A disinfection contractor treats streets, markets and stable yards with warm, fine fog. Today a worker carries the fogger and walks in the cloud. The contractor wants a tracked robot that carries the fogger and its solution, driven by radio by someone who walks behind. It owns the machines and repairs them in its own depot, so worn parts, tracks included, must come off with hand tools.

The robot works outdoors in rain and on wet paving, turns on the spot between stalls, and travels in a van. Petrol is allowed. A hand must not reach hot metal by accident. This is a middle-priced product: cost matters, but less than days lost to repair.

The maker is a small machinery firm with sheet-metal, welding and machining shops and 3D printers. Castings, forgings, mouldings, springs, rubber, gears, coatings and electronics come from suppliers nearby.

| Need | Target or limit |
|---|---|
| Volume | 100 a year |
| Size, at any setting | 1,750 long, 900 wide, 1,050 mm high at most |
| Mass, ready to work | 200 kg at most |
| Speed on the level | 1.5 m/s or more |
| Slope | climb 20°, and stand on it with the power off |
| Kerb, met square on | 100 mm |
| Traction supply | 48 V, 2,000 W, to suit the depot's chargers |
| Sealing of the chassis electrics | IP54 |
| Solution | 12 l carried, 25 l/h fogged |
| Work between refuelling or charging | 45 min; solution may be topped up |
| Fog outlet | 5° up and down at least, changed only between jobs |
| Emergency stop | reached from behind, 500 mm or more above the road |

---

## What the slope and the turn ask of each track

I size the drive at the 200 kg limit, a weight of 1,962 N. Climbing 20° with a rolling resistance of 0.08 takes 1,962 × (0.342 + 0.075) = 818 N. Turning on the spot is harder. With 731 mm of track on the ground, 570 mm between tracks and a friction of 0.7, each track needs 0.7 × 1,962 × 731 / (4 × 570) = 440 N, plus 78 N of rolling resistance. At the track's 93 mm driving radius that is 48 N m per sprocket.

For the wheels I take half the expected 182 kg landing on one wheel, doubled for shock: 1,790 N.

## Where the heat for the fog comes from

Boiling 25 l/h of water takes about 18 kW. A 48 V, 30 Ah battery holds 1.44 kWh and would be flat in five minutes, so an electric heater is out. A petrol pulse-jet burning an estimated 1.9 l/h gives about 17 kW. It evaporates part of the solution and its gas jet breaks up the rest. Its only moving parts in service are two PTFE diaphragms.

The vehicle turns to aim, so I leave out a turntable. Elevation changes once per job, so clamped screws replace an actuator.

## Two motors in a hull 368 mm wide inside

Each 1,000 W motor with its brake is 210 mm long. Two end to end need 420 mm before any gearbox, so they don't fit across the hull. They lie lengthwise, side by side, each driving a 7.5:1 right-angle gearbox.

The sprocket axis is 110 mm above the road, below the hull floor at 115 mm, and behind the tail wall. A gearbox directly on it would sit outside the sealed hull. A roller chain, 15 to 17 teeth, therefore runs from a cross shaft 188 mm up.

- **Torque:** 6.4 N m × 8.5 × 0.88 = 48 N m rated, level with what the turn asks, so nothing is left for grippier paving. The peak is 90 N m; how long the motors can turn on it before they overheat has to be worked out and tested.
- **Gearbox:** it sees 90 × 15/17 = 79 N m at peak, against its 90 N m rating.
- **Chain:** 90 N m / 34.6 mm = 2.6 kN. An 08B-1 chain breaks at 17.8 kN.
- **Shaft:** the cross shaft's 19 mm end in the gearbox sees 79 N m, or 59 MPa of shear before its keyway. A notch factor of about 2 there makes it 118 MPa, under the 176 MPa or so at which normalised C45 yields in shear; its fatigue life under reversing torque is still to be calculated.
- **Brake:** 8 N m × 8.5 / 93 mm = 730 N per track. Standing on 20° asks 671 N in all.

Two eccentric phenolic slippers take up 6 mm of chain wear.

## Standing on the sprocket

A raised rear sprocket would be spared road shocks, but the ground length would shrink from 731 to 516 mm, with the solution hanging well behind the last wheel. I keep the sprocket on the road and accept that it is unsprung.

Between it and the sprung front wheel, two rocking bogies a side share the load over stones, with 30 mm of lift. Fixed wheels would leave the robot standing on whichever met a stone. The front spring gives 54.7 N/mm × 9 mm × 90 mm = 44 N m at rest.

The raised idler gives the track a straight 51° face from 32 to 156 mm above the road, where a 100 mm kerb meets it. It slides 34 mm for tension.

## A hull that a depot can weld

The sides are 4 mm S355 and the floor 3 mm S235, laser-cut, bent and welded. Screwed aluminium lids squeeze 3 mm foam to 2 mm on bonded spacers, so the screws can't crush it. The battery lies on the floor, with the electrics on a shelf above the motors.

At 100 robots a year I avoid moulds and dies. Plate parts stay flat or take simple bends. Wheels are turned from acetal, shafts from C45, and bearing housings milled from 6061. The blue intake cover is printed in PA12. Tracks, chain, gearmotors, bearings, battery, driver, electric pumps, solenoid valve and the two 7 l cans are bought.

## A hot tube inside a cooler one

Chamber, cone and resonator are welded 304 stainless inside a jacket and a muzzle tube, with cooling air between. From the rear disc to the dosing nozzle the tube grows about 18e-6 × 974 mm × 570 K = 10 mm before the jacket warms. It is therefore fixed only at the rear. Three legs slide in the muzzle tube, and the nozzle moves in a 34 mm slot.

A thin neck, 38 mm long, joins the chamber to the aluminium manifold. It conducts only 0.06 W/K, about 40 W at 700 K difference. Perforated guards with 4 mm slots surround the chamber and the barrel. The muzzle guard is 100 mm wide, to clear the dosing nozzle's head; it overlaps the barrel guard by 25 mm and comes off with four screws. A perforated strip closes the chamber guard underneath, behind the saddle.

The fogger hangs between two 6 mm steel posts, joined over the chamber by a hoop. Two lock screws, 26 mm from the pivot, hold 2 × 12 kN × 0.15 × 26 mm = 94 N m. A 50 N push at the muzzle guard's end asks 48 N m.

## Keeping petrol, solution and sparks apart

The petrol pump and its hoses stay in the open air, outside the box with the igniter. The tank's top lies 106 mm below the jets on the level, so petrol doesn't run down into the engine there. On a steep climb with the barrel up, or with pressure in a warm tank, whose vent opens only at 0.3 bar, the pump, shut when off, must hold it back. A leaking seat would flood a hot engine, so a second valve, closed without current, must go before the pump. That is missed so far: its place among the hoses beside the box, and an eighth core and terminal to feed it, have to be worked out. Solution stays outside the hull.

A pressure switch on the manifold closes only while the engine pulses, and feeds the solution valve and dosing pump. The electric air pump's hose and the last solution hose pass close to the hot guard and are silicone; the petrol hoses are FKM. One eight-pin plug disconnects the fogger's wiring from the chassis. The stop button drops the contactor and brakes and cuts fuel and solution.

## Building it and changing a track

The hull is welded first. Then come pins, suspension, drives, tracks, electrics, lids, rack and fogger.

An endless track goes round the sprocket and bogies while the three twin wheels are off. Front wheel, idler and top roller follow, each held by one axle screw under its cap. A worn track comes off the same way. No press is needed.

## Check against the brief

- **Volume:** met for the parts made in-house, which need no mould or die. A track of 39 links at 58.4 mm pitch may need a mould of its own, so its supply is to be checked.
- **Size:** met. Length is about 1,640 mm with the barrel down and the hose loops counted, width 800 mm over the cover screws, and height 940 mm with the barrel up.
- **Mass:** to be tested. The budget was 145 kg with empty cans, but the pieces add up to about 167 kg. With 14 l of solution and petrol that makes 182 kg, inside the limit but well over budget.
- **Speed:** met, 1.7 m/s at 176 rpm.
- **Slope:** climbing is met by calculation, 1,030 N against 818 N, and the brakes hold while both chains are whole. Standing with a broken chain is missed. The brakes act through the chains, so a broken chain frees one track. The other brake could hold 730 N against 671 N, but its track, off-centre and under half the weight, grips only 0.7 × 922 = 645 N, and less in the wet, so the robot could slide or slew into someone. Each side needs a second chain on its own wheels beside the first, for which the width limit leaves 50 mm. Longer shaft ends and their bearing loads, slippers for each chain and a deeper cover have to be worked out, and a test on wet paving at 20° with one chain of a pair off must show that the robot stands. The model that follows has neither these chains, nor the petrol valve, nor a cap over the hot front disc, nor a grille at the mouth, nor skids under the drives; all five, and that test, hold up its release.
- **Kerb:** the shape suits it; grip is to be tested. The drive housings and chain covers hang about 50 mm above the road beside the tracks and can strike a stone or a kerb alongside, so each needs a steel skid, which isn't in the model yet and must be designed before release.
- **Supply:** met, 48 V and 2 × 1,000 W. Both motors at peak draw 90 A, above the 80 A fuse, so the two mustn't peak together: the driver needs a joint limit of 75 A, yet to be set, which leaves 5 A for the 24 V converter behind the same fuse.
- **IP54:** to be tested. Two open 4 mm floor drains would be the weak point against dust, as IP5X must keep out even a 1 mm wire, so each drain has an M12 plug rated IP54.
- **Solution:** 14 l carried, met. The 1.4 mm nozzle hole is meant for 30 l/h; flow and drop size are to be tested.
- **Working time:** to be tested. 1.77 l of petrol at 1.9 l/h gives 56 min, and the battery an estimated 80 min.
- **Outlet:** met, 10° each way.
- **Emergency stop:** met, 620 mm up, facing rearward between the cans.
- **Hot metal:** out of reach at the chamber, barrel and nozzle; missed at the mouth, where a hand can go in and the tube ends 60 mm inside a 98 mm opening, and at the front disc. The barrel guard alone would leave the last 183 mm of muzzle tube bare, so the muzzle guard runs on to 60 mm past the mouth. The chamber guard alone has a gap of about 47 mm underneath, open for 88 mm behind the saddle, where the strip closes it. The rear disc draws its cooling air through 8 mm slots, as 15 mm holes would let a finger in. Apart from the recessed mouth, the widest way in is the 9 mm between barrel guard and muzzle guard, too narrow for a 12 mm finger. The front disc is bare. The pulse tube outgrows its casing by 10 mm while that is cold and by 7 mm once it is warm, so jacket and muzzle tube warm by about 3 mm / (18e-6 × 974 mm) = 170 K, and the disc welded between them can burn a hand. A perforated cap, held clear of its face and rim and cut out for the solution pipe, must cover it. The mouth needs a wire grille that stays cool enough to touch and doesn't gather the fog into drops. How hot the disc and the guards grow is to be measured.
- **Repair with hand tools:** met. The track sprocket sits behind a pressed 52 mm bearing, which a 48 mm bore wouldn't pass; its bore and its hub's spigot are 53 mm, so it comes off over the bearing. Bearings, bushes and seals that are pressed in would need a press or puller. The firm therefore supplies them only as complete wheels, arms, bogie plates, drive plates and shafts with these already in, which hand tools can change. The sprocket's hub and the drive tube, each held between two bearings, come with their shafts.
- **Cost:** not costed; prices for the bought parts and hours for the shops' work are needed before release.

design.py (build123d, millimetres) builds the pieces and their assembly, and ends with product, the parts list, where each made piece names the folder of its shop programs. Part 1 of 5:

FILE: design.py
"""Tracked disinfection robot: a skid-steer chassis on two rubber tracks that carries a pulse-jet fogger."""
import math
from collections import defaultdict, namedtuple
from contextlib import contextmanager

from build123d import *

# x points along the barrel. Pairs are (x, z); names that end in _Y are distances from the centre plane.

# ---- Hull
HULL_Y, WALL_T, FLOOR_T = 188, 4, 3
BAY_Y = HULL_Y - WALL_T
TAIL_X, NOSE_X, FLOOR_Z, DECK_Z = -392, 466, 115, 430
CHIN_X, CHIN_Z, NOSE_Z, TAIL_Z = 380, 180, 340, 322
DECK_X = (-180, 80)
HATCH_Y, LID_SCREW_Y = 158, 172
PANEL_T, LID_T, DECK_T, GASKET_T, GASKET_SEAT = 1.5, 3, 6, 3, 2  # closed-cell EPDM, squeezed by a third
NOSE_BOW, NOSE_BOW_Y, NOSE_PANEL_Z, CHIN_PLATE_Z = 20, 150, (265, 336), (184, 263)
STOP_GLAND, ISOLATOR, CHARGE_SOCKET = (-110, 205), (0, 205), (110, 205)  # y and z on the tail wall
DRAINS = [(-375, 0), (70, 0)]  # in the floor
DECK_PAD, DECK_PAD_SIZE = (-55, 85), (70, 90, 4)

# ---- Track and wheels
TRACK_Y, TRACK_W, LINKS, BELT_T, LUG_H, HORN_H, HORN_IN, HORN_OUT = 285, 150, 39, 11, 12, 18, 20, 32
TREAD = BELT_T + LUG_H
SPROCKET_R, SPROCKET_TEETH, SPROCKET_T, BIG_R, SMALL_R = 87, 10, 12, 65, 37.5
SPROCKET, FRONT_WHEEL, IDLER, ROLLER = (-410, TREAD + SPROCKET_R), (321, TREAD + BIG_R), (423, 212), (-60, 318)
WHEEL_W, WHEEL_GROOVE, WHEEL_RECESS, WHEEL_POCKET, ROAD_WHEEL_W = 126, 70, 3, 18, 36
WHEEL_FLOAT = 1  # the inboard bearing's pocket is so much deeper, for the warm acetal to grow past the steel spacer
WHEEL_Y = TRACK_Y - WHEEL_W / 2
CAP_R, CAP_SCREW_R = 34, 27
SIDE_PLATE_Y, SIDE_PLATE_T = 350, 4

# ---- Suspension
REAR_PIVOT, FRONT_PIVOT, ANCHOR, REAR_STOP, FRONT_STOP = (-75, 191), (173, 172), (-15, 265), (-149, 160), (116, 221)
FRAME_PINS = [REAR_PIVOT, REAR_STOP, FRONT_STOP]
PIN_D, PIN_L, BUFFER_D, BUFFER_L = 16, SIDE_PLATE_Y - HULL_Y, 22, 72
REAR_BOGIE, FRONT_BOGIE = (-141, 74), (102, 74)
BOGIE_HALF, BOGIE_DROP, BOGIE_GAP, BOGIE_T, TIE_R = 54, REAR_BOGIE[1] - TREAD - SMALL_R, 40, 5, 26
BOGIE_Y = TRACK_Y - BOGIE_GAP / 2 - BOGIE_T
ARM_T, ARM_Y, BOGIE_ARM_Y, HUB_L, HUB_STEP, END_PLAY = 10, 198, 244.5, 40, 6.5, 0.5
BOGIE_BUMP, WHEEL_BUMP, BOGIE_ROCK = 20, 9, (-26, 6)
REAR_DROOP, WHEEL_DROOP = 2, 4  # degrees: the rebound stops keep the springs taut in their grooves
SPRING_SPAN, SPRING_OFF = 140, 18.5
Coil = namedtuple("Coil", "d wire coils stretch")
REAR_SPRING = Coil(30, 5, 13, 6)  # 31 N/mm: the rear bogie bears 170 N at rest, 315 at 13 of lift and 360 at the buffer
BOGIE_SPRING = Coil(28, 4, 20, 19)  # 9 N/mm: the middle bogie bears 230 N at rest and 520 at the buffer
FRONT_SPRING = Coil(34, 6, 11, 9)  # 55 N/mm: 44 N m at rest and 113 at the buffer; the wheel's load and the drive's rated pull ask 65
HOOK_SEAT_D, HOOK_SEAT_W = 13, 7
REAR_LEVER, MIDDLE_LEVER, FRONT_LEVER = (ANCHOR[0], ANCHOR[1] - SPRING_SPAN), (ANCHOR[0] + SPRING_SPAN, ANCHOR[1]), (175, 262)
FRONT_ANCHOR = (FRONT_LEVER[0] + SPRING_SPAN, FRONT_LEVER[1])  # its pin takes the sixth bolt of the side plate
ANCHORS = [ANCHOR, FRONT_ANCHOR]
BOBBIN_L, BOBBIN_D = 25, PIN_D
SOCKET_L, SOCKET_FLOOR, BOSS_SPIGOT_D = 24, 4, 24  # the front pivot stands in a boss
SLIDE_T, SLIDE_X, SLIDE_H, CLAMP_X, CLAMP_HALF = ARM_Y + ARM_T - HULL_Y, 300, 60, 346, 17
SLIDE_RANGE, TENSION_BOLT_L = (-22, 12), 100  # back gives 35 of slack, forward takes up 20 of stretch
SLIDE_TRAVEL = SLIDE_RANGE[1] - SLIDE_RANGE[0]
TENSION_DROP, EAR_L, LUG_X, LUG_W, LUG_Z = 42, 21, 346, 40, 140  # the tension bolt lies under the idler's axle
GUIDE_X, GUIDE_D, GUIDE_PLAY = 412, 14, 0.2

# ---- Final drive
CHAIN_PITCH, CHAIN_ROLLER, CHAIN_LINKS, BIG_TEETH, SMALL_TEETH = 12.7, 8.51, 44, 17, 15  # ISO 606 08B-1
CHAIN_SPAN, CHAIN_SLOPE, CHAIN_Y = 177.4, 26, 368  # 0.2 % short of taut
SLIPPER_D, SLIPPER_L, SLIPPER_THROW, CHAIN_H = 30, 20, 8, 11.8  # a slipper turns all round between the cover's sleeves
DRIVE_AXIS = (SPROCKET[0] + CHAIN_SPAN * math.cos(math.radians(CHAIN_SLOPE)), SPROCKET[1] + CHAIN_SPAN * math.sin(math.radians(CHAIN_SLOPE)))
PLATE_R, PLATE_T, PLATE_POCKET, TUBE_L, TUBE_SCREW_R, REDUCER_SCREW_R = 58, 25, 17, 120, 34, 49
OUTER_PLATE_Y = HULL_Y + 2 * PLATE_T + TUBE_L
INNER_SEAT_Y, OUTER_SEAT_Y = HULL_Y + PLATE_T - 2, OUTER_PLATE_Y - PLATE_T + 2
SHAFT_END_Y, SPROCKET_HUB_Y, SPROCKET_HUB_L, SPROCKET_SCREW_R = 393, 255, 50, 34
DRUM_W, DRUM_RIM, DRUM_BORE, DRUM_SCREW_R, DRUM_SEAT = 40, 12, 91, 55, (13, 10)
COVER_Y, COVER_T, COVER_DEEP, COVER_PITCH = 395, 1.5, 42, 44
COVER_SLEEVE_D, COVER_SLEEVE_WALL = 10, 1.5
REDUCER_RATIO, MOTOR_Y, MOTOR_X, MOTOR_L, MOTOR_D = 7.5, 126, 68, 160, 100

# ---- Battery and electrics
BATTERY_X, BATTERY_SIZE, PAD_SEAT, FRAME_T, STRAP_T, STRAP_W = 235, (260, 240, 150), 3.5, 8, 2, 120
SHELF_X, SHELF_Z, SHELF_SIZE, SHELF_T = -50, 258, (216, 300), 3
PILLARS = [(x, y) for x in (-148, 30) for y in (-55, 55)]
DRIVER, CONVERTER, BOARD, CONTACTOR, FUSE, RECEIVER, PRECHARGE = (-73, -50), (26, -105), (-80, 105), (26, 0), (36, 105), (0, 105), (-60, 57)
BOARD_PLUGS = {"supply": (-42, 27), "stop": (-24, 27), "contactor": (12, 27), "right brake": (26, 27), "left brake": (40, 27), "fogger": (-32, -27), "driver": (22, -27), "receiver": (40, -27)}
BOARD_SIZE, BOARD_T, BOARD_SCREWS = (120, 70), 1.6, [(x, y) for x in (-56, 0, 56) for y in (-31, 31)]

# ---- Rack and cans
TRAY_X, TRAY_Y, TRAY_Z, TRAY_T = (-596, -396), 212, (300, 352), 2
RACK_T, RACK_Y, RACK_Z, RACK_RING_Z, RACK_RING_R, RACK_LOOP_Z = 4, 110, (250, 568), 486, 62, 662
GUSSET_SCREWS = [(-374, 282), (-338, 282)]
CAN_X, CAN_Y, CAN_SIZE, CAN_WALL, CAN_R, NECK_D, NECK_H, DIP_X = -488, 125, (150, 140, 383), 2, 24, 56, 30, -47
STOP_X, STOP_Z, STOP_ARM_W, STOP_ARM_T = -505, 620, 60, 3  # the back of the stop button's box, between the cans

# ---- Fogger mount
POST_X, POST_Y, POST_T, POST_TOP, PIVOT_Z, LOCK_DROP = 24, 148, 6, 684, 609, 26
ELEVATION, TILT = 2.8, 10  # degrees: as set, and the most up or down
DECK_TOP = DECK_Z + GASKET_SEAT + DECK_T
FOOT_SCREWS = [(x, y) for x in (-22, 22) for y in (32, 54)]  # along the deck, and inward from the post's outer face
HOOP_T, HOOP_W, HOOP_Z, HOOP_SCREWS = 4, 52, (630, 799), [(x, z) for x in (-16, 16) for z in (644, 670)]
CRADLE_T, CRADLE_HALF, CHEEK_SCREW_X = 5, 88, 62

# ---- Fogger: x along the barrel from the posts, z from the barrel's axis
AXIS_RISE, BARREL_Y = 115, -62
BOX_X, BOX_Y, BOX_Z, BOX_T = (-161, 144), (-84, 60), (-184, -111), 2
SADDLE_SIZE, RING_R, RING_T, RING_X = (300, 40, 50), 62.1, 10, (-125, 125)
JACKET_D, JACKET_X, TUBE_WALL = 102, (-229, 166), 1
GUARD_T, CHAMBER_GUARD_D, BARREL_GUARD_D, BARREL_GUARD_X = 0.8, 126, 80, (171, 725)
SLOT_SIZE, SLOT_PITCH = (14, 4), (20, 10)
MUZZLE_D, MUZZLE_X, COLLAR_T, COLLAR_X = 64, (160, 908), 8, (225, 717)
MUZZLE_GUARD_D, MUZZLE_GUARD_X, MUZZLE_COLLAR_X = 100, (700, 968), (790, 890)  # it clears the dosing nozzle's head and runs past the mouth
CHAMBER_D, CHAMBER_WALL, CHAMBER_X, CONE_L, RESONATOR_D, RESONATOR_END = 76, 2, (-185, -5), 60, 32, 860
NOZZLE_X, PIPE_D, PIPE_WALL, PIPE_KNEE_X, PIPE_BEND, PIPE_BEND_R, PIPE_LEG = 745, 5, 0.75, 210, 45, 15, 26  # the solution pipe under the barrel
NECK_SCREW_R, DISC_SCREW_R = 24, 56.5
MANIFOLD_X, MANIFOLD_Y, MANIFOLD_Z, RISER_X, RISER_Y, PLUG_X = (-300, -242), 82, (-32, 26), -274, 58, -256
CARB_W, CARB_H, CARB_FRONT, CARB_BACK, INTAKE_Z, JET_Z = 44, 86, 22, -26, 59, 19
PUMP_Y, PUMP_Z, PUMP_X, PUMP_D, PUMP_CAP_L, PUMP_SCREW, PUMP_SPIGOT, PISTON_L, ROD_L = 24, 117, (-123, 92), 36, 55, 24, 12, 26, 270
TANK_X, TANK_Y, TANK_Z, FILLER_X, OUTLET_X = (-312, 0), (62, 122), (-158, -58), -240, -265
DOSING_PUMP, RED_TAP, GREEN_TAP = (14, -138), (40, -90), (40, 40)  # y and z on the front panel
IGNITER, AIR_PUMP, SOLUTION_VALVE, TERMINALS = (-45, -52), (70, -48), (20, 4), (-105, -30)  # x and y in the box
FUEL_PUMP = (64, -144)  # x and z on the outside of the box's far wall, in the open air: no petrol enters the box

PITCH = {3: 0.5, 4: 0.7, 5: 0.8, 6: 1, 8: 1.25, 10: 1.5}
CLINCH = {4: (5.4, 7.9, 2), 5: (6.4, 8.7, 2), 6: (8.7, 11, 4)}  # self-clinching nuts: hole, body and its height
KEYWAY_TIGHT = 0.025  # P9
EDGE_BREAK = 0.4  # on the cut rims of the large flat plates
LOW = (Align.CENTER, Align.CENTER, Align.MIN)
HIGH = (Align.CENTER, Align.CENTER, Align.MAX)
UP, DOWN = (0, 0, 1), (0, 0, -1)


# ======================================================================== Features that many pieces share

Bore = namedtuple("Bore", "kind d at way depth pitch", defaults=[None])  # kind: drill, counterbore, ream, tap (blind) or tap through


def bores(table):
    """The room of machined holes. A blind thread has three pitches of core hole under it."""
    rooms = []
    for b in table:
        mouth = Plane(b.at, z_dir=b.way)
        room = Solid.make_cylinder(b.d / 2, b.depth, mouth)
        if b.kind == "tap":
            pitch = b.pitch or PITCH[b.d]
            room = room.fuse(Solid.make_cylinder((b.d - pitch) / 2, b.depth + 3 * pitch, mouth))
        rooms.append(room)
    return rooms


def nut_hole(d, at, way, t):
    """For a self-clinching nut on the far side of a sheet."""
    return Bore("drill", CLINCH[d][0], at, way, t)


def polar(r, degrees, about=(0, 0)):
    return (about[0] + r * math.cos(math.radians(degrees)), about[1] + r * math.sin(math.radians(degrees)))


def circle_of(r, count, first=0, about=(0, 0)):
    return [polar(r, first + 360 * k / count, about) for k in range(count)]


def less(a, b):
    return (a[0] - b[0], a[1] - b[1])


def heading(v):
    return math.degrees(math.atan2(v[1], v[0]))


def half_section(*corners):
    """Half the section of a turned piece, from corners (r, z) or (r, z, chamfer)."""
    points = []
    for before, corner, after in zip(corners[-1:] + corners[:-1], corners, corners[1:] + corners[:1]):
        at = Vector(corner[:2])
        points += [at + (Vector(p[:2]) - at).normalized() * corner[2] for p in (before, after)] if len(corner) > 2 else [at]
    with BuildSketch(Plane.XZ) as section:
        Polygon(*points, align=None)
    return section.sketch


def strip(corners, t, r):
    """Section of a bent sheet: one face runs through the corners, the metal lies t to its left, r is the inside radius (or a corner's third figure)."""
    points = [Vector(c[:2]) for c in corners]
    ways = [(b - a).normalized() for a, b in zip(points, points[1:])]
    lefts = [Vector(-w.Y, w.X) for w in ways]
    edges = [Edge.make_line(points[k], points[k] + lefts[k] * t) for k in (0, -1)]
    for off in (0, t):
        at = points[0] + lefts[0] * off
        for k, corner in enumerate(corners[1:-1], 1):
            turn = math.atan2(ways[k - 1].cross(ways[k]).Z, ways[k - 1].dot(ways[k]))
            inside = corner[2] if len(corner) > 2 else r
            reach = inside + t if turn > 0 else -inside
            centre = points[k] - ways[k - 1] * reach * math.tan(turn / 2) + lefts[k - 1] * reach
            arc = [centre + n * (off - reach) for n in (lefts[k - 1], (lefts[k - 1] + lefts[k]).normalized(), lefts[k])]
            edges += [Edge.make_line(at, arc[0]), Edge.make_three_point_arc(*arc)]
            at = arc[2]
        edges.append(Edge.make_line(at, points[-1] + lefts[-1] * off))
    return Face(Wire(edges))


def tangents(wheels):
    """Where a band leaves each of the wheels (centre, radius), counter-clockwise, in degrees."""
    return [heading(less(b, a)) - math.degrees(math.acos((ra - rb) / math.dist(a, b))) for (a, ra), (b, rb) in zip(wheels, wheels[1:] + wheels[:1])]


def band(wheels, off=0):
    """The arcs and straight runs of a band that lies off outside the wheels."""
    leaves, edges = tangents(wheels), []
    for k, (centre, r) in enumerate(wheels):
        first, last, (onward, r_onward) = leaves[k - 1], leaves[k], wheels[(k + 1) % len(wheels)]
        edges.append(Edge.make_three_point_arc(*(polar(r + off, a, centre) for a in (first, first + (last - first) % 360 / 2, last))))
        edges.append(Edge.make_line(polar(r + off, last, centre), polar(r_onward + off, last, onward)))
    return edges


def web(*wheels, off=0):
    """The plate that fills such a band."""
    return Face(Wire(band(list(wheels), off)))


def arc_slot(about, r, first, last, width):
    with BuildSketch() as slot:
        SlotArc(Edge.make_three_point_arc(*(polar(r, a, about) for a in (first, (first + last) / 2, last))), width)
    return slot.sketch


def tube(d, wall, length):
    with BuildPart() as piece:
        with BuildSketch():
            Circle(d / 2)
            Circle(d / 2 - wall, mode=Mode.SUBTRACT)
        extrude(amount=length)
    return piece.part


def barb(z):
    """The outside of a barbed tail for a 4 mm hose, from its root at z to its tip."""
    return [(2.4, z), (2.4, z + 6), (2.9, z + 6), (2.9, z + 6.5), (2, z + 10)]


def keyway(r, z, length, width, depth):
    """The seat of a DIN 6885 A key in a shaft of radius r, on its +x side."""
    with BuildPart() as room:
        with BuildSketch(Plane((r - depth, 0, z), x_dir=UP, z_dir=(1, 0, 0))):
            SlotOverall(length, width - KEYWAY_TIGHT)
        extrude(amount=depth + 1)
    return room.part


def side_view(y):
    """A sketch plane whose x and y are the robot's x and z; it extrudes toward -y."""
    return Plane.XZ.offset(-y)


# ======================================================================== Hull

HULL_OUTLINE = [(TAIL_X, FLOOR_Z), (CHIN_X, FLOOR_Z), (NOSE_X, CHIN_Z), (NOSE_X, NOSE_Z), (DECK_X[1], DECK_Z), (DECK_X[0], DECK_Z), (TAIL_X, TAIL_Z)]
TAIL_SLOPE, BONNET_SLOPE = heading(less(HULL_OUTLINE[5], HULL_OUTLINE[6])), heading(less(HULL_OUTLINE[3], HULL_OUTLINE[4]))
Lid = namedtuple("Lid", "face span hatch screws")  # its face of the rim; from and to along it; its opening; its screws
rows = lambda *xs: [(x, y) for x in xs for y in (-LID_SCREW_Y, LID_SCREW_Y)]
across = lambda *xs: [(x, k * LID_SCREW_Y / 2) for x in xs for k in (-1, 0, 1)]  # they hold the lids' cross edges down
TAIL_LID = Lid(Location((DECK_X[0], 0, DECK_Z), (0, -TAIL_SLOPE, 0)), (-235, -2), (-208, -24), rows(-220, -118, -16) + across(-220, -16))
DECK = Lid(Location((0, 0, DECK_Z)), (-178, 78), (-162, 62), rows(-162, -50, 62))
BONNET = Lid(Location((DECK_X[1], 0, DECK_Z), (0, -BONNET_SLOPE, 0)), (2, 398), (23, 374), rows(36, 190, 346) + across(13, 384))
AERIAL, HARNESS_SOCKET = (-45, 56), (-165, 67)  # on the tail lid
NOSE_SCREWS = [(y, z) for y in (-LID_SCREW_Y, LID_SCREW_Y) for z in (279, 324)]
CHIN_SCREWS = [(-161, 242), (161, 242), (-147, 196), (0, 196), (147, 196)]
RACK_SCREWS = [(y, z) for y in (-80, 80) for z in (262, 286)]
PLATE_SCREWS = [76, 112]  # down the drive plate's centre line
CLAMP_SCREWS = [(CLAMP_X, IDLER[1] + s * CLAMP_HALF) for s in (-1, 1)]
LUG_SCREWS = [(LUG_X + LUG_W / 2 + s * 11, LUG_Z + 11) for s in (-1, 1)]
GUIDE = (GUIDE_X, IDLER[1] + SLIDE_H / 2 + GUIDE_PLAY + GUIDE_D / 2)
REDUCER_SCREWS = circle_of(REDUCER_SCREW_R, 4, CHAIN_SLOPE, DRIVE_AXIS)
PILOT_D, PILOT_DEEP = 52, 2.5  # the gearbox's spigot passes the wall and centres in the inner drive plate


def make_hull_side():
    with BuildPart() as side:
        with BuildSketch() as outline:
            Polygon(*HULL_OUTLINE, align=None)
            fillet(outline.vertices().filter_by(lambda v: v.Y not in (NOSE_Z, TAIL_Z)), 2 * FLOOR_T)
            with Locations(DRIVE_AXIS):
                Circle(PILOT_D / 2 + 0.5, mode=Mode.SUBTRACT)
            with Locations(*FRAME_PINS, *ANCHORS):
                Circle(6.1, mode=Mode.SUBTRACT)
            with Locations(FRONT_PIVOT):
                Circle(BOSS_SPIGOT_D / 2 + 0.1, mode=Mode.SUBTRACT)
            with Locations(ROLLER):
                Circle(5.3, mode=Mode.SUBTRACT)
            with Locations(*GUSSET_SCREWS, *CLAMP_SCREWS, *LUG_SCREWS, GUIDE, *REDUCER_SCREWS, *(polar(-d, CHAIN_SLOPE, DRIVE_AXIS) for d in PLATE_SCREWS)):
                Circle(4.3, mode=Mode.SUBTRACT)
        extrude(amount=WALL_T)
    return side.part


HULL_FLOOR_BORES = [nut_hole(5, (NOSE_X, y, z), (-1, 0, 0), FLOOR_T) for y, z in NOSE_SCREWS + CHIN_SCREWS] + [
    nut_hole(6, (TAIL_X, y, z), (1, 0, 0), FLOOR_T) for y, z in RACK_SCREWS]


def make_hull_floor():
    with BuildPart() as floor:
        with BuildSketch(Plane.XZ):
            add(strip([HULL_OUTLINE[-1], *HULL_OUTLINE[:4]], FLOOR_T, FLOOR_T))
        extrude(amount=BAY_Y, both=True)
        with BuildSketch(Plane.YZ.offset(TAIL_X)):  # a 22 mm panel hole, a GX20 socket and an M20 gland
            with Locations(ISOLATOR):
                Circle(22.3 / 2)
            with Locations(CHARGE_SOCKET, STOP_GLAND):
                Circle(20.3 / 2)
        extrude(amount=FLOOR_T, mode=Mode.SUBTRACT)
        with BuildSketch(Plane.XY.offset(FLOOR_Z)):
            with Locations(*PILLARS):
                Circle(3.3)
            with Locations(*DRAINS):
                Circle(12.3 / 2)  # for M12 drain plugs
        extrude(amount=FLOOR_T, mode=Mode.SUBTRACT)
        add(bores(HULL_FLOOR_BORES), mode=Mode.SUBTRACT)
    return floor.part


HULL_RIM_BORES = [nut_hole(5, tuple((lid.face * Pos(*p)).position), tuple(-Plane(lid.face).z_dir), FLOOR_T) for lid in (TAIL_LID, DECK, BONNET) for p in lid.screws]


def hatch(lid):
    with BuildSketch() as opening:
        with Locations((sum(lid.hatch) / 2, 0)):
            RectangleRounded(lid.hatch[1] - lid.hatch[0], 2 * HATCH_Y, 8)
    return opening.sketch


def make_hull_rim():
    front = (NOSE_X - FLOOR_T, NOSE_Z - FLOOR_T * math.tan(math.radians(BONNET_SLOPE)))
    rear = (TAIL_X + FLOOR_T, TAIL_Z + FLOOR_T * math.tan(math.radians(TAIL_SLOPE)))
    with BuildPart() as rim:
        with BuildSketch(Plane.XZ):
            add(strip([front, *HULL_OUTLINE[4:6], rear], FLOOR_T, FLOOR_T))
        extrude(amount=BAY_Y, both=True)
        for lid in (TAIL_LID, DECK, BONNET):
            extrude(lid.face * hatch(lid), FLOOR_T + 1, both=True, mode=Mode.SUBTRACT)
        add(bores(HULL_RIM_BORES), mode=Mode.SUBTRACT)
    return rim.part


def lid_outline(lid):
    with BuildSketch() as outline:
        with Locations((sum(lid.span) / 2, 0)):
            RectangleRounded(lid.span[1] - lid.span[0], 2 * HULL_Y, 2)
        with Locations(*lid.screws):
            Circle(2.75, mode=Mode.SUBTRACT)
    return outline.sketch


def make_gasket(lid):
    with BuildPart() as gasket:
        with BuildSketch():
            add(lid_outline(lid))
            add(hatch(lid), mode=Mode.SUBTRACT)
            with Locations(*lid.screws):  # the lid is screwed down on spacers that are bonded under it
                Circle(5.2, mode=Mode.SUBTRACT)
        extrude(amount=GASKET_T)
    return gasket.part


def make_tail_gasket():
    return make_gasket(TAIL_LID)


def make_deck_gasket():
    return make_gasket(DECK)


def make_bonnet_gasket():
    return make_gasket(BONNET)


def make_tail_lid():
    with BuildPart() as lid:
        with BuildSketch():
            add(lid_outline(TAIL_LID))
            with Locations(AERIAL):
                Circle(5.15, mode=Mode.SUBTRACT)
            with Locations(HARNESS_SOCKET):
                Circle(8.15, mode=Mode.SUBTRACT)  # the M16 barrel of an M12 panel socket
        extrude(amount=LID_T)
    return lid.part


DECK_PAD_SCREWS = [(sx * (DECK_PAD_SIZE[0] / 2 - 9), sy * (DECK_PAD_SIZE[1] / 2 - 9)) for sx in (-1, 1) for sy in (-1, 1)]
DECK_BORES = [Bore("tap through", 5, (DECK_PAD[0] + x, DECK_PAD[1] + y, DECK_T), DOWN, DECK_T) for x, y in DECK_PAD_SCREWS]


def make_deck():
    with BuildPart() as deck:
        with BuildSketch():
            add(lid_outline(DECK))
            with Locations(*[(POST_X + x, s * (POST_Y - y)) for x, y in FOOT_SCREWS for s in (-1, 1)]):
                Circle(4.5, mode=Mode.SUBTRACT)
        extrude(amount=DECK_T)
        add(bores(DECK_BORES), mode=Mode.SUBTRACT)
    return deck.part


def make_deck_pad():
    with BuildPart() as pad:
        with BuildSketch():
            RectangleRounded(*DECK_PAD_SIZE[:2], 6)
            with Locations(*DECK_PAD_SCREWS):
                Circle(2.75, mode=Mode.SUBTRACT)
        extrude(amount=DECK_PAD_SIZE[2])
    return pad.part


def make_bonnet():
    front = BONNET.span[1]
    with BuildPart() as bonnet:
        with BuildSketch():
            add(lid_outline(BONNET))
            with BuildLine():  # the front edge follows the bowed nose
                ThreePointArc((front, -NOSE_BOW_Y - 4), (front + NOSE_BOW + 1, 0), (front, NOSE_BOW_Y + 4))
                Line((front, NOSE_BOW_Y + 4), (front, -NOSE_BOW_Y - 4))
            make_face()
        extrude(amount=LID_T)
    return bonnet.part


def make_nose_panel():
    slant = 2 * math.atan(NOSE_BOW / NOSE_BOW_Y)
    peak, radius = NOSE_BOW_Y * math.tan(slant), (NOSE_BOW_Y - 6) / math.sin(slant)
    with BuildPart() as panel:
        with BuildSketch(Plane.XY.offset(NOSE_PANEL_Z[0])):
            add(strip([(0, HULL_Y), (0, NOSE_BOW_Y), (peak, 0, radius), (0, -NOSE_BOW_Y), (0, -HULL_Y)], PANEL_T, PANEL_T))
        extrude(amount=NOSE_PANEL_Z[1] - NOSE_PANEL_Z[0])
        with BuildSketch(Plane.YZ):
            with Locations(*NOSE_SCREWS):
                Circle(3)
        extrude(amount=PANEL_T, mode=Mode.SUBTRACT)
    return panel.part


def make_chin_plate():
    with BuildPart() as plate:
        with BuildSketch():
            with Locations((0, sum(CHIN_PLATE_Z) / 2)):
                RectangleRounded(2 * HULL_Y, CHIN_PLATE_Z[1] - CHIN_PLATE_Z[0], 2)
            with Locations(*CHIN_SCREWS):
                Circle(2.75, mode=Mode.SUBTRACT)
        extrude(amount=PANEL_T)
    return plate.part


# ======================================================================== Battery bay and shelf

STRAP_SCREWS = [(x, s * (BATTERY_SIZE[1] / 2 + 20)) for x in (-40, 40) for s in (-1, 1)]
STRAP_H = BATTERY_SIZE[2] + 2 * PAD_SEAT - FRAME_T
BATTERY_FRAME_BORES = [Bore("tap through", 6, (*p, FRAME_T), DOWN, FRAME_T) for p in STRAP_SCREWS]


def make_battery_frame():
    with BuildPart() as frame:
        with BuildSketch():
            RectangleRounded(BATTERY_SIZE[0] + 18, BATTERY_SIZE[1] + 18, 8)
            RectangleRounded(STRAP_W, BATTERY_SIZE[1] + 62, 8)
            RectangleRounded(BATTERY_SIZE[0] + 2, BATTERY_SIZE[1] + 2, 4, mode=Mode.SUBTRACT)
        extrude(amount=FRAME_T)
        add(bores(BATTERY_FRAME_BORES), mode=Mode.SUBTRACT)
    return frame.part


def make_battery_pad():
    with BuildPart() as pad:
        with BuildSketch():
            RectangleRounded(STRAP_W, BATTERY_SIZE[1] - 20, 5)
        extrude(amount=5)
    return pad.part


def make_battery_strap():
    leg, foot = BATTERY_SIZE[1] / 2 + 1, BATTERY_SIZE[1] / 2 + 31
    with BuildPart() as strap:
        with BuildSketch(Plane.YZ):
            add(strip([(-foot, 0), (-leg, 0), (-leg, STRAP_H), (leg, STRAP_H), (leg, 0), (foot, 0)], STRAP_T, STRAP_T))
        extrude(amount=STRAP_W / 2, both=True)
        with BuildSketch():
            with Locations(*STRAP_SCREWS):
                Circle(3.5)
        extrude(amount=STRAP_T, mode=Mode.SUBTRACT)
    return strap.part


PILLAR_L = SHELF_Z - FLOOR_Z - FLOOR_T
SHELF_PILLAR_BORES = [Bore("tap", 6, (0, 0, 0), UP, 14), Bore("tap", 6, (0, 0, PILLAR_L), DOWN, 14)]


def make_shelf_pillar():
    with BuildPart() as pillar:
        revolve(half_section((0, 0), (8, 0, 0.5), (8, PILLAR_L, 0.5), (0, PILLAR_L)), Axis.Z)
        add(bores(SHELF_PILLAR_BORES), mode=Mode.SUBTRACT)
    return pillar.part


DRIVER_SCREWS, CONVERTER_SCREWS = [(x, y) for x in (-50, 50) for y in (-90, 90)], [(0, -32), (0, 32)]
CONTACTOR_SCREWS, FUSE_SCREWS, PRECHARGE_SCREWS = [(0, -30), (0, 30)], [(0, -36), (0, 36)], [(-31, 0), (31, 0)]
SHELF_UNITS = [(DRIVER, DRIVER_SCREWS), (CONVERTER, CONVERTER_SCREWS), (CONTACTOR, CONTACTOR_SCREWS), (FUSE, FUSE_SCREWS), (PRECHARGE, PRECHARGE_SCREWS)]
SHELF_BORES = [nut_hole(4, (at[0] + x, at[1] + y, SHELF_T), DOWN, SHELF_T) for at, screws in SHELF_UNITS for x, y in screws] + [
    Bore("drill", 4.2, (BOARD[0] + x, BOARD[1] + y, SHELF_T), DOWN, SHELF_T) for x, y in BOARD_SCREWS]


def make_shelf():
    with BuildPart() as shelf:
        with BuildSketch():
            with Locations((SHELF_X, 0)):
                RectangleRounded(*SHELF_SIZE, 6)
            with Locations(*PILLARS):
                Circle(3.3, mode=Mode.SUBTRACT)
        extrude(amount=SHELF_T)
        add(bores(SHELF_BORES), mode=Mode.SUBTRACT)
    return shelf.part


def make_control_board():
    with BuildPart() as board:
        with BuildSketch():
            Rectangle(*BOARD_SIZE)
            with Locations(*BOARD_SCREWS):
                Circle(1.6, mode=Mode.SUBTRACT)
        extrude(amount=BOARD_T)
    return board.part


# ======================================================================== Final drive: z points outward, but inward in the outer drive plate

PLATE_AXES = [(0, 0), (CHAIN_SPAN, 0)]
TUBE_SCREWS = circle_of(TUBE_SCREW_R, 4, 45, PLATE_AXES[1])
COVER_SCREWS = [(CHAIN_SPAN / 2 + k * COVER_PITCH, 0) for k in (-1, 0, 1)]
BEARING_SEAT, SEAL_SEAT, HEAD_SEAT = 52.01, 40, (11, 7)  # 6205 in H7, a sliding fit; 25 x 40 x 7 lip seal; M6 cap head
END_FLOAT, DOWEL_D, DOWEL_L, TUBE_FLANGE = 0.5, 8, 24, 14
pitch_radius = lambda teeth: CHAIN_PITCH / 2 / math.sin(math.pi / teeth)
strand = lambda x: pitch_radius(BIG_TEETH) + (pitch_radius(SMALL_TEETH) - pitch_radius(BIG_TEETH)) * x / CHAIN_SPAN - CHAIN_H / 2  # from the centre line to the chain's inner edge
SLIPPERS = [(x, s * (strand(x) - 0.1 - SLIPPER_D / 2 + SLIPPER_THROW)) for s in (1, -1) for x in [(CHAIN_SPAN - s * COVER_PITCH) / 2]]
PLATE_BORES = [*(Bore("drill", 6.6, (*p, PLATE_T), DOWN, PLATE_T) for p in TUBE_SCREWS), Bore("ream", DOWEL_D, (CHAIN_SPAN + TUBE_SCREW_R, 0, PLATE_T), DOWN, PLATE_T)]
INNER_DRIVE_PLATE_BORES = PLATE_BORES + [Bore("drill", 8.6, (*p, PLATE_T), DOWN, PLATE_T) for p in circle_of(REDUCER_SCREW_R, 4, 0, PLATE_AXES[1])] + [
    Bore("tap through", 8, (CHAIN_SPAN - d, 0, PLATE_T), DOWN, PLATE_T) for d in PLATE_SCREWS]
OUTER_DRIVE_PLATE_BORES = PLATE_BORES + [Bore("tap through", d, (*p, PLATE_T), DOWN, PLATE_T) for d, places in ((6, COVER_SCREWS), (8, SLIPPERS)) for p in places]
LIGHTENING_W, LIGHTENING_R, LIGHTENING_DEEP = 38, 10, PLATE_POCKET + 2
Housing = namedtuple("Housing", "bores sealed deep pockets pilots")  # its holes; the shafts that pass it; the depth of its bearing seats; its pockets (centre, length); the gearbox's seat
INNER_HOUSING = Housing(INNER_DRIVE_PLATE_BORES, PLATE_AXES[1:], PLATE_POCKET, [((82, -30), 98), ((82, 30), 98)], PLATE_AXES[1:])
OUTER_HOUSING = Housing(OUTER_DRIVE_PLATE_BORES, PLATE_AXES, PLATE_POCKET + END_FLOAT, [((67, -30), 68), ((104, 30), 54)], [])


def drive_plate(housing):
    with BuildPart() as plate:
        extrude(web(*((p, PLATE_R) for p in PLATE_AXES)), PLATE_T, dir=UP)
        for axis in PLATE_AXES:
            with Locations((*axis, PLATE_T)):
                Cylinder(BEARING_SEAT / 2, housing.deep, align=HIGH, mode=Mode.SUBTRACT)
                Cylinder(SEAL_SEAT / 2, PLATE_T if axis in housing.sealed else LIGHTENING_DEEP, align=HIGH, mode=Mode.SUBTRACT)
        chamfer(plate.faces().sort_by(Axis.Z)[-1].edges(), 0.5)
        with BuildSketch(Plane.XY.offset(PLATE_T)):
            for centre, length in housing.pockets:
                with Locations(centre):
                    RectangleRounded(length, LIGHTENING_W, LIGHTENING_R)
        extrude(amount=-LIGHTENING_DEEP, mode=Mode.SUBTRACT)
        for axis in housing.pilots:
            with Locations(axis):
                Cylinder(BEARING_SEAT / 2, PILOT_DEEP, align=LOW, mode=Mode.SUBTRACT)
        with Locations(*TUBE_SCREWS):
            Cylinder(HEAD_SEAT[0] / 2, HEAD_SEAT[1], align=LOW, mode=Mode.SUBTRACT)
        add(bores(housing.bores), mode=Mode.SUBTRACT)
    return plate.part


def make_inner_drive_plate():
    return drive_plate(INNER_HOUSING)


def make_outer_drive_plate():
    return drive_plate(OUTER_HOUSING)


CHAIN_SLIPPER_BORES = [Bore("drill", d, (x, 0, SLIPPER_L), DOWN, SLIPPER_L) for d, x in ((8.2, SLIPPER_THROW), (6, -SLIPPER_THROW))]


def make_chain_slipper():
    """An eccentric inside each strand, turned by a pin in its small hole and clamped by its screw. The two take up 6 of the chain's length."""
    with BuildPart() as slipper:
        revolve(half_section((0, 0), (SLIPPER_D / 2, 0, 0.5), (SLIPPER_D / 2, SLIPPER_L, 0.5), (0, SLIPPER_L)), Axis.Z)
        add(bores(CHAIN_SLIPPER_BORES), mode=Mode.SUBTRACT)
    return slipper.part


DRIVE_TUBE_BORES = [bore for z, way in ((0, UP), (TUBE_L, DOWN)) for bore in (
    *(Bore("tap through", 6, (*p, z), way, TUBE_FLANGE) for p in circle_of(TUBE_SCREW_R, 4, 45)), Bore("ream", DOWEL_D, (TUBE_SCREW_R, 0, z), way, TUBE_FLANGE))]


def make_drive_tube():  # a spigot centres each plate and a dowel clocks it
    spigot, high, far = BEARING_SEAT / 2 - 0.02, 1.8, TUBE_L - TUBE_FLANGE
    with BuildPart() as piece:
        revolve(half_section((22, -high), (spigot, -high, 0.3), (spigot, 0), (41, 0, 0.5), (41, TUBE_FLANGE), (27, TUBE_FLANGE), (27, far), (41, far), (41, TUBE_L, 0.5),
                             (spigot, TUBE_L), (spigot, TUBE_L + high, 0.3), (22, TUBE_L + high)), Axis.Z)
        add(bores(DRIVE_TUBE_BORES), mode=Mode.SUBTRACT)
    return piece.part


Key = namedtuple("Key", "r y length width depth")  # DIN 6885 A
CHAIN_KEY, REDUCER_KEY, HUB_KEY = Key(10, CHAIN_Y + 10, 25, 6, 3.5), Key(9.5, 135, 50, 6, 3.5), Key(15, TRACK_Y - 5, 40, 8, 4)
JOURNAL_R = 12.505  # 25 k5
SHAFT_END = [(15, OUTER_SEAT_Y, 0.5), (JOURNAL_R, OUTER_SEAT_Y), (JOURNAL_R, CHAIN_Y - 3.6, 1), (9.99, CHAIN_Y - 3.6), (9.99, SHAFT_END_Y, 1), (0, SHAFT_END_Y)]


def make_cross_shaft():
    with BuildPart() as shaft:
        revolve(half_section((0, 104), (9.49, 104, 1), (9.49, BAY_Y), (JOURNAL_R, BAY_Y, 1), (JOURNAL_R, INNER_SEAT_Y), (15, INNER_SEAT_Y, 0.5), *SHAFT_END), Axis.Z)
        add([keyway(*REDUCER_KEY), keyway(*CHAIN_KEY)], mode=Mode.SUBTRACT)
    return shaft.part


def make_sprocket_shaft():
    with BuildPart() as shaft:
        revolve(half_section((0, INNER_SEAT_Y - 15), (JOURNAL_R, INNER_SEAT_Y - 15, 1), (JOURNAL_R, INNER_SEAT_Y), (16.5, INNER_SEAT_Y, 0.5), (16.5, SPROCKET_HUB_Y), (15, SPROCKET_HUB_Y), *SHAFT_END), Axis.Z)
        add([keyway(*HUB_KEY), keyway(*CHAIN_KEY)], mode=Mode.SUBTRACT)
    return shaft.part


HUB_FLANGE, HUB_KEYWAY = TRACK_Y - SPROCKET_T / 2 - SPROCKET_HUB_Y, 18.3
HUB_SPIGOT_R = 26.5  # so wide that the sprocket comes off over the shaft's 52 mm bearing
SPROCKET_HUB_BORES = [Bore("tap through", 8, (*p, HUB_FLANGE), DOWN, 10) for p in circle_of(SPROCKET_SCREW_R, 4, 45)] + [Bore("tap through", 6, (HUB_SPIGOT_R, 0, 43), (-1, 0, 0), HUB_SPIGOT_R - 15)]


def make_sprocket_hub():
    with BuildPart() as hub:
        revolve(half_section((15.02, 0, 0.4), (24, 0, 1), (24, HUB_FLANGE - 10), (44, HUB_FLANGE - 10, 0.5), (44, HUB_FLANGE, 0.5), (HUB_SPIGOT_R, HUB_FLANGE), (HUB_SPIGOT_R, SPROCKET_HUB_L, 1), (15.02, SPROCKET_HUB_L, 0.5)), Axis.Z)
        Box(HUB_KEYWAY, HUB_KEY.width, SPROCKET_HUB_L, align=(Align.MIN, Align.CENTER, Align.MIN), mode=Mode.SUBTRACT)
        add(bores(SPROCKET_HUB_BORES), mode=Mode.SUBTRACT)
    return hub.part


TRACK_SPROCKET_BORES = [Bore("drill", 9, (*p, 0), UP, SPROCKET_T) for p in circle_of(SPROCKET_SCREW_R, 4, 45)] + [
    Bore("tap through", 6, (*p, 0), UP, SPROCKET_T) for p in circle_of(DRUM_SCREW_R, 8, 22.5)]


def make_track_sprocket():
    with BuildPart() as sprocket:
        with BuildSketch():
            Circle(SPROCKET_R)
            with PolarLocations(0, SPROCKET_TEETH):  # the teeth enter the holes along the track's middle
                Polygon((SPROCKET_R - 4, -11), (SPROCKET_R + 7, -9), (SPROCKET_R + 15, -4), (SPROCKET_R + 15, 4), (SPROCKET_R + 7, 9), (SPROCKET_R - 4, 11), align=None)
            with PolarLocations(61, 8):
                Circle(14, mode=Mode.SUBTRACT)
            Circle(HUB_SPIGOT_R + 0.1, mode=Mode.SUBTRACT)
        extrude(amount=SPROCKET_T)
        add(bores(TRACK_SPROCKET_BORES), mode=Mode.SUBTRACT)
    return sprocket.part


DRUM_SCREWS = circle_of(DRUM_SCREW_R, 4, 22.5)
SPROCKET_DRUM_BORES = [bore for p in DRUM_SCREWS for bore in (Bore("drill", 6.6, (*p, DRUM_W), DOWN, DRUM_W), Bore("counterbore", DRUM_SEAT[0], (*p, DRUM_W), DOWN, DRUM_SEAT[1]))]


def make_sprocket_drum():
    """One on each side of the sprocket. Its two rims carry the track's cords, and a row of horns is guided between them."""
    bore, groove, far = DRUM_BORE / 2, SPROCKET_R - HORN_H - 3, DRUM_W - DRUM_RIM
    with BuildPart() as drum:
        revolve(half_section((bore, 0, 0.5), (SPROCKET_R, 0, 1), (SPROCKET_R, DRUM_RIM), (groove, DRUM_RIM), (groove, far), (SPROCKET_R, far), (SPROCKET_R, DRUM_W, 1), (bore, DRUM_W, 0.5)), Axis.Z)
        add(bores(SPROCKET_DRUM_BORES), mode=Mode.SUBTRACT)
    return drum.part


def make_cover_face():
    with BuildPart() as face:
        with BuildSketch():
            add(web(*((p, PLATE_R + 0.4 + COVER_T) for p in PLATE_AXES)))
            with Locations(*COVER_SCREWS):
                Circle(3.3, mode=Mode.SUBTRACT)
        extrude(amount=COVER_T)
    return face.part


def make_cover_band():
    with BuildPart() as piece:
        with BuildSketch():
            add(web(*((p, PLATE_R + 0.4 + COVER_T) for p in PLATE_AXES)))
            add(web(*((p, PLATE_R + 0.4) for p in PLATE_AXES)), mode=Mode.SUBTRACT)
            with Locations((CHAIN_SPAN / 2, -PLATE_R)):
                Rectangle(0.2, 10, mode=Mode.SUBTRACT)  # the welded seam
        extrude(amount=COVER_DEEP)
    return piece.part


def make_cover_sleeve():
    return tube(COVER_SLEEVE_D, COVER_SLEEVE_WALL, COVER_Y - OUTER_PLATE_Y)


# ======================================================================== Running gear: z points outward


def make_side_plate():
    with BuildPart() as plate:
        with BuildSketch() as outline:
            Polygon((-215, 124), (335, 124), (335, 279), (-3, 300), (-100, 290), (-215, 270), align=None)
            fillet(outline.vertices().group_by(Axis.X)[-1].sort_by(Axis.Y)[-1], 16)
            for centre, r in ((DRIVE_AXIS, 85), (ROLLER, 43), (FRONT_WHEEL, 76)):
                with Locations(centre):
                    Circle(r, mode=Mode.SUBTRACT)
            fillet(outline.vertices().filter_by(lambda v: v.X < -170 or v.Y < 170), 3)
            with Locations(*FRAME_PINS, FRONT_PIVOT, *ANCHORS):
                Circle(6.15, mode=Mode.SUBTRACT)
        extrude(amount=SIDE_PLATE_T)
    return plate.part


PIN_BORES = [Bore("tap", 8, (0, 0, -3.5), UP, 18), Bore("tap", 8, (0, 0, PIN_L + 3.5), DOWN, 18)]
HOOK_Y = (BOGIE_ARM_Y - SPRING_OFF, BOGIE_ARM_Y + ARM_T + SPRING_OFF)


def hook_groove(r, z):
    first, last = z - HOOK_SEAT_W / 2, z + HOOK_SEAT_W / 2
    return [(r, first), (HOOK_SEAT_D / 2, first), (HOOK_SEAT_D / 2, last), (r, last)]


def frame_pin(r, grooves):
    with BuildPart() as pin:
        revolve(half_section((0, -3.5), (6, -3.5, 0.4), (6, 0), (r, 0, 0.4), *(c for z in grooves for c in hook_groove(r, z)), (r, PIN_L, 0.4), (6, PIN_L), (6, PIN_L + 3.5, 0.4), (0, PIN_L + 3.5)), Axis.Z)
        add(bores(PIN_BORES), mode=Mode.SUBTRACT)
    return pin.part


def make_frame_pin():
    return frame_pin(PIN_D / 2 - 0.02, [])


def make_anchor_pin():
    return frame_pin(PIN_D / 2, [y - HULL_Y for y in HOOK_Y])


PIVOT_PIN_BORES = [Bore("tap", 8, (0, 0, -SOCKET_L), UP, 17), PIN_BORES[1]]


def make_pivot_pin():  # it carries two arms, and so passes the wall at its full section
    r = PIN_D / 2 - 0.02
    with BuildPart() as pin:
        revolve(half_section((0, -SOCKET_L), (r, -SOCKET_L, 0.5), (r, PIN_L, 0.4), (6, PIN_L), (6, PIN_L + 3.5, 0.4), (0, PIN_L + 3.5)), Axis.Z)
        add(bores(PIVOT_PIN_BORES), mode=Mode.SUBTRACT)
    return pin.part


def make_pivot_boss():  # welded inside the hull's side, whose outer face is z = 0
    spigot, end = BOSS_SPIGOT_D / 2, -SOCKET_L - SOCKET_FLOOR
    with BuildPart() as boss:
        revolve(half_section((4.25, end), (13, end, 1), (13, -WALL_T - 10), (25, -WALL_T - 4), (25, -WALL_T), (spigot, -WALL_T), (spigot, 0, 0.4), (PIN_D / 2, 0, 0.5), (PIN_D / 2, -SOCKET_L), (4.25, -SOCKET_L)), Axis.Z)
    return boss.part


def make_buffer():
    return tube(BUFFER_D, (BUFFER_D - 0.97 * PIN_D) / 2, BUFFER_L)


BUSH_FLANGE = 3
INNER_SLEEVE_L = BOGIE_ARM_Y - HUB_STEP - BUSH_FLANGE - END_PLAY - HULL_Y
OUTER_SLEEVE_L = SIDE_PLATE_Y - (BOGIE_ARM_Y - HUB_STEP + HUB_L + BUSH_FLANGE + END_PLAY)


def make_inner_sleeve():
    return tube(22, 2.5, INNER_SLEEVE_L)


def make_outer_sleeve():
    return tube(22, 2.5, OUTER_SLEEVE_L)


ARM_HUB_BORES = [Bore("ream", 22, (0, 0, HUB_L), DOWN, HUB_L)]


def make_arm_hub():
    with BuildPart() as hub:
        revolve(half_section((11, 0, 0.5), (17.5, 0, 0.5), (17.5, HUB_STEP), (15.9, HUB_STEP), (15.9, HUB_L, 0.5), (11, HUB_L, 0.5)), Axis.Z)
    return hub.part


def arm_bores(pivot, end, d, lever):
    return [Bore("ream", d, (*less(end, pivot), ARM_T), DOWN, ARM_T), Bore("tap through", 8, (*less(lever, pivot), ARM_T), DOWN, ARM_T)]


REAR_ARM_BORES, MIDDLE_ARM_BORES = arm_bores(REAR_PIVOT, REAR_BOGIE, 12, REAR_LEVER), arm_bores(FRONT_PIVOT, FRONT_BOGIE, 12, MIDDLE_LEVER)
FRONT_ARM_BORES = arm_bores(FRONT_PIVOT, FRONT_WHEEL, 20, FRONT_LEVER)


def arm(table, stop, swings, bogie):
    """A bell crank about its pivot. At the end of each swing (degrees clockwise) a toe lies on the buffer at stop."""
    end, lever, reach = table[0].at[:2], table[1].at[:2], math.hypot(*stop)
    toes = [(polar(reach, heading(stop) + swing + math.copysign(17, swing)), 13) for swing in swings]
    with BuildPart() as piece:
        with BuildSketch():
            add([web(((0, 0), 25), (tip, r)) for tip, r in ((end, 20), (lever, 11), *toes)])
            if bogie:
                first, last = 90 - BOGIE_ROCK[1], 90 - BOGIE_ROCK[0]
                add(web((end, 20), (polar(TIE_R, first, end), 16), (polar(TIE_R, last, end), 16)))
                add(arc_slot(end, TIE_R, first, last, 10.2), mode=Mode.SUBTRACT)  # the bogie's tie rocks in it
            with Locations(*(polar(reach, heading(stop) + swing) for swing in swings)):
                Circle(BUFFER_D / 2, mode=Mode.SUBTRACT)
            Circle(16, mode=Mode.SUBTRACT)
        extrude(amount=ARM_T)
        add(bores(table), mode=Mode.SUBTRACT)
    return piece.part


def make_rear_arm():
    return arm(REAR_ARM_BORES, less(REAR_STOP, REAR_PIVOT), [BOGIE_BUMP, -REAR_DROOP], True)


def make_middle_arm():  # on the rebound its lever meets the buffer
    return arm(MIDDLE_ARM_BORES, less(FRONT_STOP, FRONT_PIVOT), [BOGIE_BUMP], True)


def make_front_arm():
    return arm(FRONT_ARM_BORES, less(FRONT_STOP, FRONT_PIVOT), [-WHEEL_BUMP, WHEEL_DROOP], False)


HOOK_SPAN, HOOK_H = SPRING_SPAN + HOOK_SEAT_D, 16  # inside the hooks, which pass round the far sides of their pins; from the last coil to the inside of its hook
SPRING_L = HOOK_SPAN - 2 * HOOK_H  # the coils alone


def tension_spring(coil):  # a DIN 2097 loop at each end lies in a pin's groove; only the coils are drawn
    return tube(coil.d, coil.wire, SPRING_L)


def make_rear_spring():
    return tension_spring(REAR_SPRING)


def make_bogie_spring():
    return tension_spring(BOGIE_SPRING)


def make_front_spring():
    return tension_spring(FRONT_SPRING)


def make_spring_bobbin():
    r = BOBBIN_D / 2
    with BuildPart() as bobbin:
        revolve(half_section((4.2, 0), (r, 0, 0.5), *hook_groove(r, SPRING_OFF), (r, BOBBIN_L, 0.5), (4.2, BOBBIN_L)), Axis.Z)
    return bobbin.part


BOGIE_AXLES = [(s * BOGIE_HALF, -BOGIE_DROP) for s in (-1, 1)]
BOGIE_PLATE_BORES = [Bore("ream", 18, (0, 0, BOGIE_T), DOWN, BOGIE_T)]

def make_bogie_plate():
    with BuildPart() as plate:
        with BuildSketch():
            add(web((BOGIE_AXLES[0], 12), (BOGIE_AXLES[1], 12), ((0, TIE_R), 11)))
            with Locations(*BOGIE_AXLES):
                Circle(3.2, mode=Mode.SUBTRACT)
            with Locations((0, TIE_R)):
                Circle(5.1, mode=Mode.SUBTRACT)
        extrude(amount=BOGIE_T)
        add(bores(BOGIE_PLATE_BORES), mode=Mode.SUBTRACT)
    return plate.part


BOGIE_COLLAR = BOGIE_Y - BUSH_FLANGE - BOGIE_ARM_Y - ARM_T - 0.3
BOGIE_PIN_L = BOGIE_COLLAR + BOGIE_GAP + 2 * (BOGIE_T + BUSH_FLANGE + 0.3)
BOGIE_PIN_BORES = [Bore("tap", 6, (0, 0, BOGIE_PIN_L), DOWN, 12)]
BOGIE_STUD = (-ARM_T - 16, -ARM_T - 2)


def make_bogie_pin():  # a nut draws its collar against the arm
    (tip, root), seat = BOGIE_STUD, 0.5 - ARM_T
    with BuildPart() as pin:
        revolve(half_section((0, tip), (5, tip, 1), (5, root), (4, root), (4, seat), (5.99, seat, 0.5), (5.99, 0), (12, 0), (12, BOGIE_COLLAR), (5.98, BOGIE_COLLAR), (5.98, BOGIE_PIN_L, 0.5), (0, BOGIE_PIN_L)), Axis.Z)
        add(bores(BOGIE_PIN_BORES), mode=Mode.SUBTRACT)
    return pin.part


TIE_END = BOGIE_GAP + BOGIE_T - 0.5
BOGIE_TIE_BORES = [Bore("tap", 6, (0, 0, TIE_END), DOWN, 13)]


def make_bogie_tie():
    with BuildPart() as tie:
        revolve(half_section((0, -19), (5, -19, 0.5), (5, 0), (7, 0, 0.3), (7, BOGIE_GAP, 0.3), (5, BOGIE_GAP), (5, TIE_END, 0.4), (0, TIE_END)), Axis.Z)
        add(bores(BOGIE_TIE_BORES), mode=Mode.SUBTRACT)
    return tie.part


ROAD_RIB = ROAD_WHEEL_W / 2 - 10


def make_road_wheel():
    w, seat = ROAD_WHEEL_W / 2, 15.955  # 6201 bearings, pressed 0.09 into the acetal; the rib between them holds the wheel
    with BuildPart() as wheel:
        revolve(half_section((seat, -w, 0.5), (SMALL_R, -w, 2), (SMALL_R, w, 2), (seat, w, 0.5), (seat, ROAD_RIB), (13, ROAD_RIB), (13, -ROAD_RIB), (seat, -ROAD_RIB)), Axis.Z)
    return wheel.part


ROAD_AXLE_BORES = [Bore("tap", 6, (0, 0, -BOGIE_GAP / 2), UP, 11), Bore("tap", 6, (0, 0, BOGIE_GAP / 2), DOWN, 11)]


def make_road_axle():
    end, seat = BOGIE_GAP / 2, 6.005  # 12 k5
    with BuildPart() as axle:
        revolve(half_section((0, -end), (seat, -end, 0.4), (seat, -ROAD_RIB), (8, -ROAD_RIB), (8, ROAD_RIB), (seat, ROAD_RIB), (seat, end, 0.4), (0, end)), Axis.Z)
        add(bores(ROAD_AXLE_BORES), mode=Mode.SUBTRACT)
    return axle.part


SPOOL_BORES = [Bore("tap", 5, (*p, WHEEL_W - WHEEL_RECESS), DOWN, 14) for p in circle_of(CAP_SCREW_R, 4, 45)]


def spool(r, recess):
    """A twin wheel in one piece, on two 6004 bearings; the track's horns pass in its groove. The outboard bearing, under the cap, locates it, and the inboard one floats."""
    w, tyre, core, seat = WHEEL_W, (WHEEL_W - WHEEL_GROOVE) / 2, min(r - HORN_H - 1.5, 30), 20.955
    floor = WHEEL_POCKET + WHEEL_FLOAT
    with BuildPart() as wheel:
        revolve(half_section((recess, 0), (r, 0, 1.5), (r, tyre), (core, tyre), (core, w - tyre), (r, w - tyre), (r, w, 1.5), (recess, w), (recess, w - WHEEL_RECESS), (seat, w - WHEEL_RECESS, 0.5),
                             (seat, w - WHEEL_POCKET), (13.5, w - WHEEL_POCKET), (13.5, floor), (seat, floor), (seat, WHEEL_RECESS, 0.5), (recess, WHEEL_RECESS)), Axis.Z)
        add(bores(SPOOL_BORES), mode=Mode.SUBTRACT)
    return wheel.part


def make_big_wheel():
    return spool(BIG_R, BIG_R - 10)


def make_top_roller():
    return spool(SMALL_R, CAP_R + 0.3)


def make_bearing_spacer():
    return tube(25, 2, WHEEL_W - 2 * WHEEL_POCKET)


AXLE_SHOULDER = WHEEL_Y + WHEEL_POCKET - 12 - ARM_Y - ARM_T
AXLE_L = AXLE_SHOULDER + WHEEL_W - 2 * WHEEL_POCKET + 24 - 0.5
STUB_AXLE_BORES = [Bore("tap", 10, (0, 0, 0.5 - ARM_T), UP, 20), Bore("tap", 8, (0, 0, AXLE_L), DOWN, 20)]


def make_stub_axle():
    with BuildPart() as axle:
        revolve(half_section((0, 0.5 - ARM_T), (9.98, 0.5 - ARM_T, 0.5), (9.98, 0), (20, 0, 0.3), (20, 12, 0.5), (13, 12), (13, AXLE_SHOULDER), (9.99, AXLE_SHOULDER), (9.99, AXLE_L, 0.8), (0, AXLE_L)), Axis.Z)
        add(bores(STUB_AXLE_BORES), mode=Mode.SUBTRACT)
    return axle.part


HUB_CAP_BORES = [Bore("drill", 5.5, (*p, 4), DOWN, 4) for p in circle_of(CAP_SCREW_R, 4, 45)]


def make_hub_cap():
    with BuildPart() as cap:
        revolve(half_section((17, -WHEEL_RECESS), (20.9, -WHEEL_RECESS, 0.4), (20.9, 0), (CAP_R, 0), (CAP_R, 4, 1), (20, 4), (20, 10, 2), (0, 10), (0, 7), (17, 7)), Axis.Z)
        add(bores(HUB_CAP_BORES), mode=Mode.SUBTRACT)
    return cap.part


def make_roller_boss():
    with BuildPart() as boss:
        revolve(half_section((10.01, 0, 0.5), (24, 0, 0.5), (24, SLIDE_T, 3), (10.01, SLIDE_T, 0.5)), Axis.Z)
    return boss.part


SLIDE_SLOTS = [(CLAMP_X - IDLER[0] - sum(SLIDE_RANGE) / 2, s * CLAMP_HALF) for s in (-1, 1)]
SLIDE_SLOT_W, SLIDE_RECESS = 8.6, (32, SLIDE_T - ARM_T)
IDLER_SLIDE_BORES = [Bore("ream", 20, (0, 0, 0), UP, SLIDE_T), Bore("tap through", 10, (SLIDE_X - IDLER[0], -TENSION_DROP, SLIDE_T / 2), (1, 0, 0), EAR_L)]


def make_idler_slide():
    rear, half, low = SLIDE_X - IDLER[0], SLIDE_H / 2, -TENSION_DROP - 10
    with BuildPart() as slide:
        with BuildSketch() as outline:
            Polygon((rear, low), (rear + EAR_L, low), (rear + EAR_L, -half), (22, -half), (22, half), (rear, half), align=None)
            fillet(outline.vertices(), 4.5)
            with Locations(*SLIDE_SLOTS):
                SlotCenterToCenter(SLIDE_TRAVEL, SLIDE_SLOT_W, mode=Mode.SUBTRACT)
        extrude(amount=SLIDE_T)
        Cylinder(SLIDE_RECESS[0] / 2, SLIDE_RECESS[1], align=LOW, mode=Mode.SUBTRACT)
        add(bores(IDLER_SLIDE_BORES), mode=Mode.SUBTRACT)
    return slide.part


LEFT_IDLER_SLIDE_BORES = [b._replace(at=(b.at[0], -b.at[1], b.at[2])) for b in IDLER_SLIDE_BORES]


def make_left_idler_slide():
    with BuildPart() as slide:
        add(make_idler_slide())
        mirror(about=Plane.XZ, mode=Mode.REPLACE)
    return slide.part


TENSION_LUG_H = IDLER[1] - SLIDE_H / 2 - GUIDE_PLAY - LUG_Z
TENSION_LUG_BORES = [Bore("drill", 10.2, (0, IDLER[1] - TENSION_DROP - LUG_Z, SLIDE_T / 2), (1, 0, 0), LUG_W)] + [Bore("drill", 8.5, (*less(p, (LUG_X, LUG_Z)), SLIDE_T), DOWN, SLIDE_T) for p in LUG_SCREWS]


def make_tension_lug():  # the bolt's head bears on its front, and the slide runs on its top
    with BuildPart() as lug:
        Box(LUG_W, TENSION_LUG_H, SLIDE_T, align=Align.MIN)
        add(bores(TENSION_LUG_BORES), mode=Mode.SUBTRACT)
    return lug.part


def make_guide_sleeve():  # it holds the slide's front down against the bolt's pull, and its washer keeps the slide on the wall
    return tube(GUIDE_D, 2.5, SLIDE_T + GUIDE_PLAY)


NUT_PLATE_T = 8
